Hand-over note after the visit to the tool wholesaler

They supply small garages and home mechanics, and want an oil filter wrench that takes hold of a spin-on filter by its closed end and is turned with handles the user already owns. Their customers now keep a drawer of fixed sizes and still meet filters that none of them fits. They expect to take 50,000 a year.

What it has to do:

- Fit every filter from 63 to 102 mm in diameter, with no separate step to set the size.
- Loosen and tighten with no parts changed. Lifting the tool off to change direction is acceptable.
- Fitting a filter takes up to 25 N·m. A stuck one can need 60 N·m to loosen, whatever its diameter.
- Grip within the last 35 mm of the can, as the rest is often out of reach. The first 15 mm from the closed end is domed or fluted and gives no hold.
- Stand no more than 40 mm beyond the can's end, without the handle.
- Take 3/8 in and 1/2 in square-drive handles (ISO 1174) and a 21 mm spanner (ISO 691).
- Weigh no more than 500 g.
- Drop nothing into the engine bay when it is held upside down.

The cans are painted and usually oily. Scratches and small dents in them are accepted. The tool lives in a drawer indoors and gets wiped with an oily rag.

The maker presses and forges small hand tools. Two limits: the press dies are plain ones, with no fine-blanking, and the shop can't cold-form steel harder than 35 HRC.

---

## Holding an oily can at 60 N·m

At 60 N·m the tool must drag on the can's wall with 60/0.0315 = 1,900 N at 63 mm and 60/0.051 = 1,180 N at 102 mm. I assume friction of about 0.1 on oily paint. The squeeze therefore has to grow with the torque, and the tool has to bite, which the brief allows.

A strap adjusts to any size. With 5 radians of wrap its tension ratio is only e^0.5 = 1.65, so at 102 mm its slack end must hold 1,180/0.65 = 1,800 N. It also has to be turned over to work the other way. Fixed cups fit one size each. Jaws that close on the can remain.

## Three jaws on one pinion

A central screw could draw the jaws in, but the user would have to set the grip before turning. Instead, the handle turns a pinion that meshes with a toothed hub on each jaw. The jaws swing in until the can stops them. The gears then stall, and the whole tool turns with the filter.

Three jaws centre the tool. Two would each carry half as much load again, which the bend (below) can't bear.

The pivots lie 27 mm from the centre. The gears are module 1.5, with 15 teeth on the pinion and 20 on a full hub. Fifteen divides by three, so three identical jaws mesh in phase. Twelve teeth would leave less than 1 mm of wall over the corners of a 3/8 in square hole; fifteen leave about 3.2 mm.

At 60 N·m each hub gets 20 × 20/15 = 26.7 N·m. On a 102 mm can the drag is 392 N a foot, with a lever of 28.8 mm about the pivot, and the squeeze has a lever of 15.4 mm. Without pivot friction the squeeze is (26.7 + 392 × 0.0288)/0.0154 = 2,460 N. At 63 mm the same balance gives 1,610 N against 635 N of drag, so the foot needs a hold equal to friction of at least 0.39. A 1:1 gear pair would need 0.47.

## One jaw for both directions

The opening is widest, just under 118 mm, with the arms straight out. It shrinks as they fold to either side: one side loosens, the other tightens. So the jaw is symmetrical about its arm, and its teeth run round all but the three pitches that the arm takes.

The foot is cupped to a 16 mm radius, which leaves both side edges 1.6 mm proud. Whichever edge leads digs in. The cupped part bears from 19 to 31 mm below the bottom plate, past the domed end of the can and within reach. The leg leans in by 2 degrees, so the foot's tip touches first.

## The bend that carries the squeeze

Each jaw is one strip of C45, 14 × 6 mm in the arm, hardened to 48 HRC, where it yields at about 1,400 MPa. At 102 mm and 60 N·m the leg has sprung out past its lean, so the top of the foot bears, and the bend sees 2,480 N × 25.8 mm / 84 mm³ = 762 MPa. Curvature adds 19 % on the inside and direct pull adds 30 MPa, which makes about 940 MPa, averaged across the width. The foot pushes at one edge, so the strip's corner on that side sees roughly 100 MPa more, still well under its yield. A 5 mm strip would average about 1,280 MPa and reach its yield at that corner. Limiting the torque on large filters wouldn't save it, as a garage with a stuck one will pull 60 N·m whatever limit we set.

The inside radius is 9.5 mm, so the outer fibre stretches 3/12.5 = 24 % in cold bending. The strip is bought soft-annealed for that, and the first bends are to be checked for cracks.

Plain dies leave a broken edge that is no use as a tooth flank, so the shop blanks the strip, then mills the teeth. It bends and cups the jaw, and mills the foot's sides last before hardening, so that tumbling can't blunt the edges.

## Plates that let the jaws fold

Two 3.5 mm plates hold the pivots at both ends. Round plates covering the same hubs would add about 120 g and take the tool over 500 g. The bottom one would also stop the jaws from folding in. So each plate has three lobes of 17 mm radius, which just cover the 16.8 mm hubs, joined by hollow flanks.

The bottom plate's flanks are R34, against R45 on top, because the jaws' bends swing into them. With R45 the bends would touch at 108 degrees and leave 1.4 mm of radial travel on a 63 mm filter. R34 gives 110.5 degrees and about 2.5 mm, for biting and for the leg's spring, which I estimate at 0.8 mm. The flanks are also the end stops.

Both plates are C45, pierced, blanked and hardened. They need a die each, as the outlines and holes differ.

## Posts that stay put

A jaw rubbing on a round post could turn it and undo its screw, so each post has a hexagonal spigot in the bottom plate, staked from below. It must be soft for that: cold-headed C10C. Its shoulders hold the plates 6.4 mm apart, which leaves the 6 mm gears 0.4 mm of end play with the screws tight.

## Three handles, one hole

A 1/2 in square through the pinion would leave about 1 mm of wall over its corners. The pinion, forged in 42CrMo4, hobbed and hardened, therefore has a 3/8 in square hole. A plug-in adapter carries a 1/2 in socket inside a 21 mm hexagon.

A sprung 4 mm ball holds the adapter in the pinion, and a staked lip keeps the ball in when the adapter is out. The lip must be under 35 HRC and the hexagon harder, so the adapter is 16MnCr5, case-hardened except at the end with the ball, then chrome-plated. The other steel pieces, apart from the spring and ball, are black oxide sealed in oil, enough for a drawer indoors.

## Bought parts and assembly

The ball and the M5x10 countersunk screws (DIN 7991, class 10.9, locking patch) are bought.

Stake the posts into the bottom plate. Drop in the pinion, either way up, then the jaws, all at the same angle; one tooth out would grip off centre. Add the top plate and screws. Load spring and ball into the adapter, stake the lip and plug it in.

## Check against the brief

- **63 to 102 mm, no setting step:** met, 58 to just under 118 mm. The user steadies the body until the feet bite.
- **Both directions:** met, 110.5 degrees each way. To change over, the tool comes off and the jaws wind through fully open.
- **25 N·m to tighten:** met in the bend. With the foot's tip bearing on the largest can, 1,050 N × 37.3 mm / 84 mm³, plus curvature, pull and the corner's share, makes about 610 MPa against 1,400 MPa. The posts await their sum (below), and the hold on the can is to be tested.
- **60 N·m to loosen:** to be tested. By calculation the bend holds on every size, at about 1,040 MPa in the strip's corner on the largest against a yield of 1,400 MPa. The gear flanks, the soft posts, and the adapter's square where the ball's hole weakens it, need the test.
- **Hold on oily paint:** to be tested. All sizes depend on the edges biting, small cans most. If they slip, the feet need serrated edges or the gears a higher ratio.
- **Grip zone:** met, 19 to 31 mm from the can's end, within the 15 to 35 mm allowed.
- **Height beyond the can:** met, 34 mm with the adapter, 13.4 mm without; the limit is 40 mm.
- **Drives:** met. Pinion hole 9.7 mm, socket 12.85 mm, hexagon 20.9 mm, for male squares of up to 9.53 and 12.70 mm and a 21 mm spanner.
- **Mass:** met, about 0.47 kg against 0.5 kg.
- **50,000 a year:** not shown. The milling time for 150,000 toothed jaws has to be worked out against the shop's machines.
- **Nothing drops off:** to be tested. The ball presses with about 16 N. I estimate a pull of 13 N to free an oiled adapter, but up to 75 N dry, which is hard by hand and would call for a softer spring.

Weak spots still open: the soft posts have little margin at 60 N·m on the largest filter, where 6 mm jaws pry at them 2 % harder than 5 mm ones would. Their bending and the pull on their threads must be worked out before release; if they fall short, they need a stronger steel that can still be staked. Gear flank pressure is high, an estimated 2,070 MPa, and needs a test; flanks that dent must be made wider or harder. The adapter's male square is only about 32 HRC at its end and will wear first, and the chrome may craze round the staked lip.

design.py (build123d, millimetres) builds the pieces and their assembly, and ends with product, the parts list, where each made piece names the folder of its shop programs.

FILE: design.py
"""Two-way three-jaw oil filter wrench for filters of 63 to 102 mm."""
from math import acos, atan, cos, degrees, pi, radians, sin, sqrt, tan

from build123d import *


TORQUE = 60  # N m, to free a stuck filter of any size: 240 N on a 250 mm handle
FILTER_D = 102  # the largest, which loads the jaws most

# Gears
MODULE, PRESSURE_ANGLE, PIVOT = 1.5, 20, 27
PINION_TEETH, JAW_TEETH = 15, 20  # the pinion's count divides by three, so all jaws are in phase
PINION_SHIFT, JAW_SHIFT = 0.3, 0.25  # both plus, for stout roots; together they give the centre distance
BACKLASH = 0.15  # off each gear
PINION_R, HUB_R, TIP_R = 13.1, 16.8, 0.4
RATIO = JAW_TEETH / PINION_TEETH
JAW_GAPS = [360 / JAW_TEETH * k for k in range(2, JAW_TEETH - 1)]  # the arm takes the place of three

# Jaw
JAW_T, JAW_W = 6, 14
JAW_BORE = 12
ARM_L, LEAN = 24.5, 2
BEND_R = 9.5  # 1.6 thicknesses, for soft-annealed C45 bent cold
KNEE = Pos(ARM_L, 0, -BEND_R) * Rot(0, LEAN, 0) * Pos(BEND_R, 0, 0)  # where the bend ends, inside
LEG_L, STEP_L, FOOT_L, LAG = 10, 3, 11.5, 1.5
CUP_R = 16  # the foot is cupped and its sides then cut, so that either edge stands proud and bites
BITE = CUP_R - sqrt(CUP_R ** 2 - (JAW_W / 2) ** 2)
FLARE, FLARE_L, FLARE_R = 0.3, 4, 0.8  # the arm widens into the first tooth
SWING, SWING_MOST = 110, 110.5

# Plates
PLATE_T, LOBE_R, FLANK_R, EDGE_R = 3.5, 17, 45, 0.45  # EDGE_R: the roll-over of the blanked edge
LOWER_FLANK_R = 34  # the bottom plate's flanks lie a little deeper, to let the jaws' wide bends swing in
BEARING_D = 20.5
END_PLAY = 0.4
GAP = JAW_T + END_PLAY

# Screws: DIN 7991 M5x10, with the head at its largest
SCREW_D, SCREW_PITCH, HEAD_D, HEAD_H, KEY, KEY_DEPTH = 5, 0.8, 10, 2.8, 3, 2.3
SCREW_L, POINT = 10, 0.5
SINK_D = SCREW_D + 2 * HEAD_H

# Posts
POST_D, LEAD = 11.85, 0.2
SPIGOT_AF, SLIP, STAKE = 9, 0.1, 1  # a hexagon, so that the jaw can't turn the post and undo its screw
SINK_PILOT = SPIGOT_AF - 0.2  # guides the countersink in the hexagon
RING_D, RING_H, RING_HOLE = 7.35, 1, 7.5
RELIEF_D, RELIEF_SINK = 5.3, 6.4  # clear of the screw's head and of its thread's run-out
POST_H, THREAD_Z = GAP + RING_H, GAP + PLATE_T - HEAD_H - 2 * SCREW_PITCH
RIM_D, RIM_DEPTH = 6, 1.5

# Pinion, alike from both ends
JOURNAL_D, JOURNAL_L, BREAK = 20.3, PLATE_T + END_PLAY / 2, 0.15
DRIVE_HOLE = 9.7  # ISO 1174 3/8 in female square
CORNER = 0.5  # in square and hexagonal holes
PILOT_D = 9.5  # for the broach
MOUTH_D, MOUTH_ANGLE = 11.8, 25  # lead-in for the ball
SEAT_D, RECESS_R = 10.3, 2.2  # ball recess, whose edges meet the ball at 30 degrees

# Adapter, from its shoulder
HEX_AF, HEX_CORNER = 20.9, 2  # ISO 691 spanner size 21
HEX_D, HEX_FROM, HEX_TO, ADAPTER_H = 23.6, 4.2, 18.7, 20.5
CROWN_D, CROWN_R, DISH_D, DISH_FLOOR, DISH_DEPTH = 20.4, 0.8, 19.2, 12, 1.8
SOCKET, SOCKET_DEPTH, RECESS_DEPTH = 12.85, 16, 8  # ISO 1174 1/2 in female square, at its full depth
RECESS_D = 14.4  # takes the ball of a 1/2 in handle
NECK_D, NECK_H = 15, 2.6
SQUARE, SQUARE_D, SQUARE_L, BALL_Z = 9.47, 12.4, 10.5, -5.5  # ISO 1174 3/8 in male square
NOSE = 1.5

# Detent
BALL_D, BALL_HOLE, BALL_DEPTH = 4, 4.1, 8
LIP_D, LIP_T, DENT_D, DENT = 3.5, 0.4, 4.9, 0.22  # the staked lip, and the ring that the punch leaves
SPRING_D, SPRING_WIRE, COILS, SPRING_FREE = 3.8, 0.6, 4, 6.5
SEAT_SPAN = JAW_T + 2 * (JOURNAL_L + BALL_Z)  # the recess reaches the ball from either end of the pinion
BALL_X = (SEAT_D - BALL_D) / 2
SPRING_X = SQUARE / 2 - BALL_DEPTH
SPRING_L = BALL_X - sqrt((BALL_D / 2) ** 2 - (SPRING_D / 2 - SPRING_WIRE) ** 2) - SPRING_X


def polar(radius, angle):
    return Vector(radius, 0).rotate(Axis.Z, angle)


def tooth_gap(teeth, shift):
    """One involute tooth gap with a full round root, on +X."""
    alpha = radians(PRESSURE_ANGLE)
    base = MODULE * teeth / 2 * cos(alpha)
    root, foot, top = (MODULE * (teeth / 2 + shift + k) for k in (-1.25, -0.75, 1.2))
    half = (pi / 2 - 2 * shift * tan(alpha) + BACKLASH / MODULE) / teeth - tan(alpha) + alpha
    first, last = tan(acos(base / foot)), tan(acos(base / top))
    rolls = [first + (last - first) * k / 5 for k in range(6)]
    flank = [polar(base * sqrt(1 + u * u), degrees(half + u - atan(u))) for u in rolls]
    with BuildSketch(mode=Mode.PRIVATE) as gap:
        with BuildLine():
            Spline(flank)
            Line(flank[-1], (top + 1, 0))
            mirror(about=Plane.XZ)
            ThreePointArc(flank[0], (root, 0), (flank[0].X, -flank[0].Y))
        make_face()
    return gap.sketch


def plate_outline(flank_r):
    """Three lobes round the pivots, joined by hollow flanks."""
    far = PIVOT * cos(pi / 3) + sqrt((LOBE_R + flank_r) ** 2 - (PIVOT * sin(pi / 3)) ** 2)
    with BuildSketch(mode=Mode.PRIVATE) as outline:
        Polygon(*[polar(far if k % 2 else PIVOT, 60 * k) for k in range(6)], align=None)
        with PolarLocations(far, 3, start_angle=60):
            Circle(flank_r, mode=Mode.SUBTRACT)
        with PolarLocations(PIVOT, 3):
            Circle(LOBE_R)
    return outline.sketch


def spigot_outline(play=0):
    with BuildSketch(mode=Mode.PRIVATE) as outline:
        RegularPolygon((SPIGOT_AF - play) / 2, 6, major_radius=False)
        fillet(outline.vertices(), CORNER)
    return outline.sketch


def make_top_plate():
    with BuildPart() as plate:
        extrude(plate_outline(FLANK_R), PLATE_T)
        fillet(plate.edges().group_by(Axis.Z)[-1], EDGE_R)
        with Locations((0, 0, PLATE_T)):
            Hole(BEARING_D / 2)
            with PolarLocations(PIVOT, 3):
                CounterSinkHole(RING_HOLE / 2, SINK_D / 2, counter_sink_angle=90)
    return plate.part


def make_bottom_plate():
    with BuildPart() as plate:
        extrude(plate_outline(LOWER_FLANK_R), PLATE_T)
        fillet(plate.edges().group_by(Axis.Z)[0], EDGE_R)
        with Locations(Rot(180, 0, 0)):
            Hole(BEARING_D / 2)
            with PolarLocations(PIVOT, 3):
                CounterSinkHole(SINK_PILOT / 2, SPIGOT_AF / 2 + STAKE, counter_sink_angle=90)
        with BuildSketch(), PolarLocations(PIVOT, 3):  # for the posts' spigots
            add(spigot_outline())
        extrude(amount=PLATE_T, mode=Mode.SUBTRACT)
    return plate.part


def jaw_blank(length):
    """The round hub with a straight arm of that length."""
    shoulder = Vector(sqrt(HUB_R ** 2 - (JAW_W / 2 + FLARE) ** 2), JAW_W / 2 + FLARE)
    with BuildSketch(mode=Mode.PRIVATE) as outline:
        with BuildLine():
            edge = Polyline((length, 0), (length, JAW_W / 2), (shoulder.X + FLARE_L, JAW_W / 2))
            TangentArc(edge @ 1, shoulder, tangent=(-1, 0))
            mirror(about=Plane.XZ)
            ThreePointArc(shoulder, (-HUB_R, 0), (shoulder.X, -shoulder.Y))
        make_face()
        fillet(outline.vertices().group_by(Axis.X)[0], FLARE_R)
    return outline.sketch


def jaw_outline():
    """The toothed hub and the arm, up to the bend."""
    with BuildSketch(mode=Mode.PRIVATE) as outline:
        add(jaw_blank(ARM_L))
        with Locations(*[Rot(0, 0, angle) for angle in JAW_GAPS]):
            add(tooth_gap(JAW_TEETH, JAW_SHIFT), mode=Mode.SUBTRACT)
        tips = [v for v in outline.vertices(Select.LAST) if abs(Vector(v).length - HUB_R) < 0.01]
        fillet(tips, TIP_R)
    return outline.sketch


def leg_section(width, depth, lag=0, cupped=False):
    """The strip's section at a depth under the bend; its outer face lies `lag` deeper than its inner one."""
    faces = []
    for x, z in (0, -depth), (JAW_T, -depth - lag):
        sag = CUP_R + x - sqrt((CUP_R + x) ** 2 - (width / 2) ** 2) if cupped else 0
        left, right = (x - sag, -width / 2, z), (x - sag, width / 2, z)
        faces.append(Edge.make_three_point_arc(left, (x, 0, z), right) if cupped else Edge.make_line(left, right))
    inner, outer = faces
    return Wire([inner, Edge.make_line(inner @ 1, outer @ 1), outer, Edge.make_line(outer @ 0, inner @ 0)])


def bent_leg(width, foot):
    """The bend, the leg and the cupped foot, as a strip of that width."""
    with BuildPart(mode=Mode.PRIVATE) as leg:
        with BuildSketch(Plane.YZ.offset(ARM_L)):
            Rectangle(width, JAW_T, align=(Align.CENTER, Align.MIN))
        revolve(axis=Axis((ARM_L, 0, -BEND_R), (0, 1, 0)), revolution_arc=90 + LEAN)
        with Locations(KNEE):
            add(Solid.make_loft([leg_section(width, 0), leg_section(width, LEG_L, LAG),
                                 leg_section(width, LEG_L + STEP_L, LAG, cupped=True),
                                 leg_section(width, LEG_L + STEP_L + foot, cupped=True)], ruled=True))
    return leg.part


def make_jaw():
    with BuildPart() as jaw:
        extrude(jaw_outline(), JAW_T)
        Hole(JAW_BORE / 2)
        add(bent_leg(JAW_W, FOOT_L))
    return jaw.part


def pinion_profile():
    """Half section of the blank, from the bore's wall round the outside; z = 0 is the teeth's underside."""
    bore, mouth, journal = PILOT_D / 2, MOUTH_D / 2, JOURNAL_D / 2
    depth = (mouth - bore) / tan(radians(MOUTH_ANGLE))
    lower = [(bore, depth - JOURNAL_L), (mouth, -JOURNAL_L), (journal - BREAK, -JOURNAL_L),
             (journal, BREAK - JOURNAL_L), (journal, 0), (PINION_R, 0)]
    return lower + [(r, JAW_T - z) for r, z in reversed(lower)]


def make_pinion():
    gap = tooth_gap(PINION_TEETH, PINION_SHIFT)
    with BuildPart() as pinion:
        with BuildSketch(Plane.XZ):
            Polygon(*pinion_profile(), align=None)
            with Locations((SEAT_D / 2 - RECESS_R, JAW_T / 2)):
                SlotCenterToCenter(SEAT_SPAN, 2 * RECESS_R, rotation=90, mode=Mode.SUBTRACT)
        revolve(axis=Axis.Z)
        with BuildSketch():  # the tooth gaps run on through the journals as shallow nicks
            RectangleRounded(DRIVE_HOLE, DRIVE_HOLE, CORNER)
            with PolarLocations(0, PINION_TEETH):
                add(gap)
        extrude(amount=JAW_T + JOURNAL_L, both=True, mode=Mode.SUBTRACT)
    return pinion.part


def post_profile():
    """Half section of the pivot and its locating ring; z = 0 is the lower shoulder."""
    pivot, ring = POST_D / 2, RING_D / 2
    return [(pivot, 0), (pivot, GAP - LEAD), (pivot - LEAD, GAP), (ring, GAP), (ring, POST_H - LEAD), (ring - LEAD, POST_H)]


def make_post():
    with BuildPart() as post:
        extrude(spigot_outline(SLIP), -PLATE_T)
        with BuildSketch(Plane.XZ):
            Polygon((0, 0), *post_profile(), (0, POST_H), align=None)
            flare = SPIGOT_AF / 2 + STAKE  # the staked end
            Polygon((0, -PLATE_T), (flare, -PLATE_T), (flare - RIM_DEPTH, RIM_DEPTH - PLATE_T), (0, RIM_DEPTH - PLATE_T), align=None)
        revolve(axis=Axis.Z)
        with Locations(Pos(0, 0, -PLATE_T) * Rot(180, 0, 0)):
            CounterBoreHole(SCREW_D / 2, RIM_D / 2, RIM_DEPTH)
            CounterSinkHole(SCREW_D / 2, RIM_D / 2 + STAKE, counter_sink_angle=90)
        with Locations((0, 0, POST_H)):
            CounterSinkHole(RELIEF_D / 2, RELIEF_SINK / 2, POST_H - THREAD_Z, counter_sink_angle=90)
    return post.part


def adapter_profile():
    """Half section from the tip of the male square to the dished mouth; z = 0 is the shoulder."""
    return [(0, -SQUARE_L), (SQUARE_D / 2 - NOSE, -SQUARE_L), (SQUARE_D / 2, NOSE - SQUARE_L), (SQUARE_D / 2, 0),
            (NECK_D / 2, 0), (NECK_D / 2, NECK_H), (HEX_D / 2, HEX_FROM), (HEX_D / 2, HEX_TO), (CROWN_D / 2, ADAPTER_H),
            (DISH_D / 2, ADAPTER_H), (DISH_FLOOR / 2, ADAPTER_H - DISH_DEPTH), (0, ADAPTER_H - DISH_DEPTH)]


def adapter_section():
    with BuildSketch(mode=Mode.PRIVATE) as section:
        Polygon(*adapter_profile(), align=None)
        fillet(section.vertices().group_by(Axis.Y)[-1], CROWN_R)
    return section.sketch


def make_adapter(staked=True):
    with BuildPart() as adapter:
        with BuildSketch(Plane.XZ):
            add(adapter_section())
            with Locations((RECESS_D / 2 - RECESS_R, ADAPTER_H - RECESS_DEPTH)):
                Circle(RECESS_R, mode=Mode.SUBTRACT)
        revolve(axis=Axis.Z)
        with BuildSketch() as flats:
            Circle(HEX_D)
            RegularPolygon(HEX_AF / 2, 6, major_radius=False, mode=Mode.SUBTRACT)
            fillet(flats.face().inner_wires()[0].vertices(), HEX_CORNER)
        extrude(amount=ADAPTER_H, mode=Mode.SUBTRACT)
        with BuildSketch():
            Circle(SQUARE_D)
            Rectangle(SQUARE, SQUARE, mode=Mode.SUBTRACT)
        extrude(amount=-SQUARE_L, mode=Mode.SUBTRACT)
        with BuildSketch(Plane.XY.offset(ADAPTER_H)):
            RectangleRounded(SOCKET, SOCKET, CORNER)
        extrude(amount=-SOCKET_DEPTH, mode=Mode.SUBTRACT)  # the floor's edges are left sharp
        with BuildSketch(Plane.XY.offset(BALL_Z)):  # the detent's hole
            face, hole = SQUARE / 2, BALL_HOLE / 2
            mouth = [(face, LIP_D / 2), (face - LIP_T, hole)] if staked else [(face, hole)]
            Polygon((SPRING_X, 0), (face, 0), *mouth, (SPRING_X, hole), align=None)
            if staked:
                with Locations((face, DENT_D / 2)):
                    RegularPolygon(DENT, 4)
        revolve(axis=Axis((0, 0, BALL_Z), (1, 0, 0)), mode=Mode.SUBTRACT)
    return adapter.part


def make_spring():
    with BuildPart() as spring:
        Cylinder(SPRING_D / 2, SPRING_L, align=(Align.CENTER, Align.CENTER, Align.MIN))
        Hole(SPRING_D / 2 - SPRING_WIRE)
    return spring.part


def make_ball():
    with BuildPart() as ball:
        Sphere(BALL_D / 2)
    return ball.part


def make_screw():
    with BuildPart() as screw:
        with BuildSketch(Plane.XZ):
            shank, land = SCREW_D / 2, (SINK_D - HEAD_D) / 2
            Polygon((0, -KEY_DEPTH - POINT), (0, -SCREW_L), (shank - POINT, -SCREW_L), (shank, POINT - SCREW_L),
                    (shank, -HEAD_H), (HEAD_D / 2, -land), (HEAD_D / 2, 0), (KEY / 2 + land, 0),
                    (KEY / 2 - land, -2 * land), (KEY / 2 - land, -KEY_DEPTH), align=None)
        revolve(axis=Axis.Z)
        with BuildSketch():
            RegularPolygon(KEY / 2, 6, major_radius=False)
        extrude(amount=-KEY_DEPTH, mode=Mode.SUBTRACT)
    return screw.part


if __name__ == "__main__":
    jaw, post, screw = make_jaw(), make_post(), make_screw()
    gear_z = -jaw.bounding_box().min.Z
    post_z = gear_z - END_PLAY / 2
    top_z = post_z + GAP + PLATE_T
    pivots = PolarLocations(PIVOT, 3).locations
    drive = Rot(0, 0, 180 + 3 * 360 / PINION_TEETH - SWING * RATIO)  # fully open, a tooth stands in each jaw's middle gap
    plug = Pos(0, 0, gear_z + JAW_T + JOURNAL_L) * drive * Rot(0, 0, -90)
    detent = Plane(plug * Pos(0, 0, BALL_Z) * Rot(0, 90, 0))

    assembly = Compound(children=[
        Pos(0, 0, post_z - PLATE_T) * make_bottom_plate(),  # Bottom plate-1
        *[Pos(0, 0, post_z) * pivot * post for pivot in pivots],  # Post
        Pos(0, 0, gear_z) * drive * make_pinion(),  # Pinion-1
        *[Pos(0, 0, gear_z) * pivot * Rot(0, 0, SWING) * jaw for pivot in pivots],  # Jaw
        Pos(0, 0, post_z + GAP) * make_top_plate(),  # Top plate-1
        *[Pos(0, 0, top_z) * pivot * Rot(0, 0, 20) * screw for pivot in pivots],  # Screw
        plug * make_adapter(),  # Adapter-1
        detent.offset(SPRING_X).location * make_spring(),  # Detent spring-1
        detent.offset(BALL_X).location * make_ball(),  # Detent ball-1
    ])

    up, black, jaws = [0, 0, 1], "blackened steel", (1, 2, 3)
    cw_stop, ccw_stop = (SWING - SWING_MOST) * RATIO, (SWING + SWING_MOST) * RATIO
    flush, lip = (SQUARE - SEAT_D) / 2, SQUARE / 2 - sqrt(BALL_D ** 2 - LIP_D ** 2) / 2 - BALL_X

    # The most that a foot can get: on the largest filter, with no friction in the pivot.
    # From about two thirds of that load the leg springs out by more than its lean, and the top of the foot's edge bears.
    edge, can = (KNEE * Pos(-BITE, JAW_W / 2, -LEG_L - STEP_L)).position, FILTER_D / 2
    arm = Vector(edge.X, edge.Y)
    at_centre = acos((PIVOT ** 2 + can ** 2 - arm.length ** 2) / (2 * PIVOT * can))
    at_foot = acos((arm.length ** 2 + can ** 2 - PIVOT ** 2) / (2 * arm.length * can))
    drag = 1000 * TORQUE / 3 / can
    squeeze = drag * (can * (1 + RATIO) - PIVOT * cos(at_centre)) / (PIVOT * sin(at_centre))
    grip = Vector(squeeze, drag).rotate(Axis.Z, SWING + degrees(atan(arm.Y / arm.X) - at_foot))
    foot = Pos(PIVOT, 0, gear_z) * Rot(0, 0, SWING) * Pos(edge)
    product = {
        "name": "Two-way three-jaw oil filter wrench",
        "yearly": 50000,
        "pieces": {
            "Top plate": {"folder": "top_plate", "material": "steel C45", "finish": black},
            "Bottom plate": {"folder": "bottom_plate", "material": "steel C45", "finish": black},
            "Post": {"folder": "post", "material": "cold-heading steel C10C", "finish": black, "set": True},
            "Jaw": {"folder": "jaw", "material": "steel C45", "finish": black},
            "Pinion": {"folder": "pinion", "material": "alloy steel 42CrMo4", "finish": black},
            "Adapter": {"folder": "adapter", "material": "case-hardening steel 16MnCr5", "finish": "chrome", "set": True},
            "Detent spring": {"folder": "detent_spring", "material": "spring steel", "finish": "steel"},
            "Detent ball": {"bought": "BALL 4", "finish": "steel"},
            "Screw": {"bought": "DIN 7991 countersunk hexagon socket screw M5x10, class 10.9, with locking patch",
                      "material": "steel", "finish": black, "grams": 1.7,
                      "threads": [{"male": True, "d": SCREW_D, "pitch": SCREW_PITCH,
                                   "from": [0, 0, -HEAD_H], "to": [0, 0, -SCREW_L]}]},
        },
        "bodies": {"frame": [], "pinion": ["Pinion-1"], **{f"jaw {n}": [f"Jaw-{n}"] for n in jaws},
                   "adapter": ["Adapter-1", "Detent spring-1"], "ball": ["Detent ball-1"]},
        "joins": [[f"Post-{n}", "Bottom plate-1", "stake"] for n in jaws],
        "joints": [
            {"name": "drive", "type": "hinge", "on": "frame", "moves": "pinion", "at": [0, 0, gear_z], "axis": up,
             "range": [cw_stop, ccw_stop], "holds_by": "hand"},
            *[{"name": f"swing {n}", "type": "hinge", "on": "frame", "moves": f"jaw {n}",
               "at": pivot.position + (0, 0, gear_z), "axis": up, "range": [-SWING - SWING_MOST, SWING_MOST - SWING]}
              for n, pivot in zip(jaws, pivots)],
            {"name": "unplug", "type": "slide", "on": "pinion", "moves": "adapter", "at": plug.position, "axis": up,
             "range": [0, SQUARE_L + 4], "comes_out": True, "holds_by": ["Detent ball-1", "Pinion-1"]},
            # The ball also rolls, and can sink a little past flush before its spring is solid
            {"name": "detent", "type": "slide", "on": "adapter", "moves": "ball", "at": detent.offset(BALL_X).origin,
             "axis": detent.z_dir, "range": [flush, lip]},
        ],
        "couples": [{"follows": f"swing {n}", "drive": "drive", "ratio": -1 / RATIO, "between": [f"Jaw-{n}", "Pinion-1"]}
                    for n in jaws],
        "followers": [{"joint": "detent", "between": ["Detent ball-1", "Pinion-1"], "toward": 1}],
        "stops": [*[{"joint": "drive", "at": end, "between": [f"Jaw-{n}", "Bottom plate-1"]}
                    for end in (cw_stop, ccw_stop) for n in jaws],
                  {"joint": "detent", "at": lip, "between": ["Detent ball-1", "Adapter-1"]}],
        "springs": [{"copy": "Detent spring-1", "from": ["adapter", detent.offset(SPRING_X).origin],
                     "to": ["ball", detent.offset(SPRING_X + SPRING_L).origin]}],
        "order": [
            {"group": "wrench", "steps": [
                {"put": ["Bottom plate-1"]},
                {"put": [f"Post-{n}" for n in jaws], "from": up, "travel": 10},
                {"put": ["Pinion-1"], "from": up, "travel": 15},
                {"put": [f"Jaw-{n}" for n in jaws], "from": up, "travel": 55},
                {"put": ["Top plate-1"], "from": up, "travel": 10},
                {"put": [f"Screw-{n}" for n in jaws], "from": up, "travel": 12}]},
            {"put": ["Adapter-1"]},
            {"put": ["Detent spring-1"], "from": detent.z_dir, "travel": 20},
            {"put": ["Detent ball-1"], "from": detent.z_dir, "travel": 15},
            # It is the adapter that is pushed down into the wrench, whose lead-in presses the ball back
            {"put": ["@wrench"], "from": [0, 0, -1], "travel": 15, "aside": {"Detent ball-1": detent.z_dir * flush}},
        ],
        "show": [{"move": {"drive": SWING * RATIO}, "seconds": 1.5}, {"move": {"drive": ccw_stop}, "seconds": 1.5},
                 {"move": {"drive": 0}, "seconds": 2}, {"move": {"unplug": SQUARE_L + 4}, "seconds": 0.7},
                 {"move": {"unplug": 0}, "seconds": 0.7}],
        "spec": {"grams": 468,
                 "loads": [{"joint": "drive", "newton_metres": TORQUE},
                           {"on": "Jaw-1", "newtons": round(grip.length, -1), "way": grip.normalized(), "at": foot.position}],
                 "work": [{"drive": "drive", "by": "arm", "out": "swing 1", "travel": 2 * SWING_MOST}]},
    }
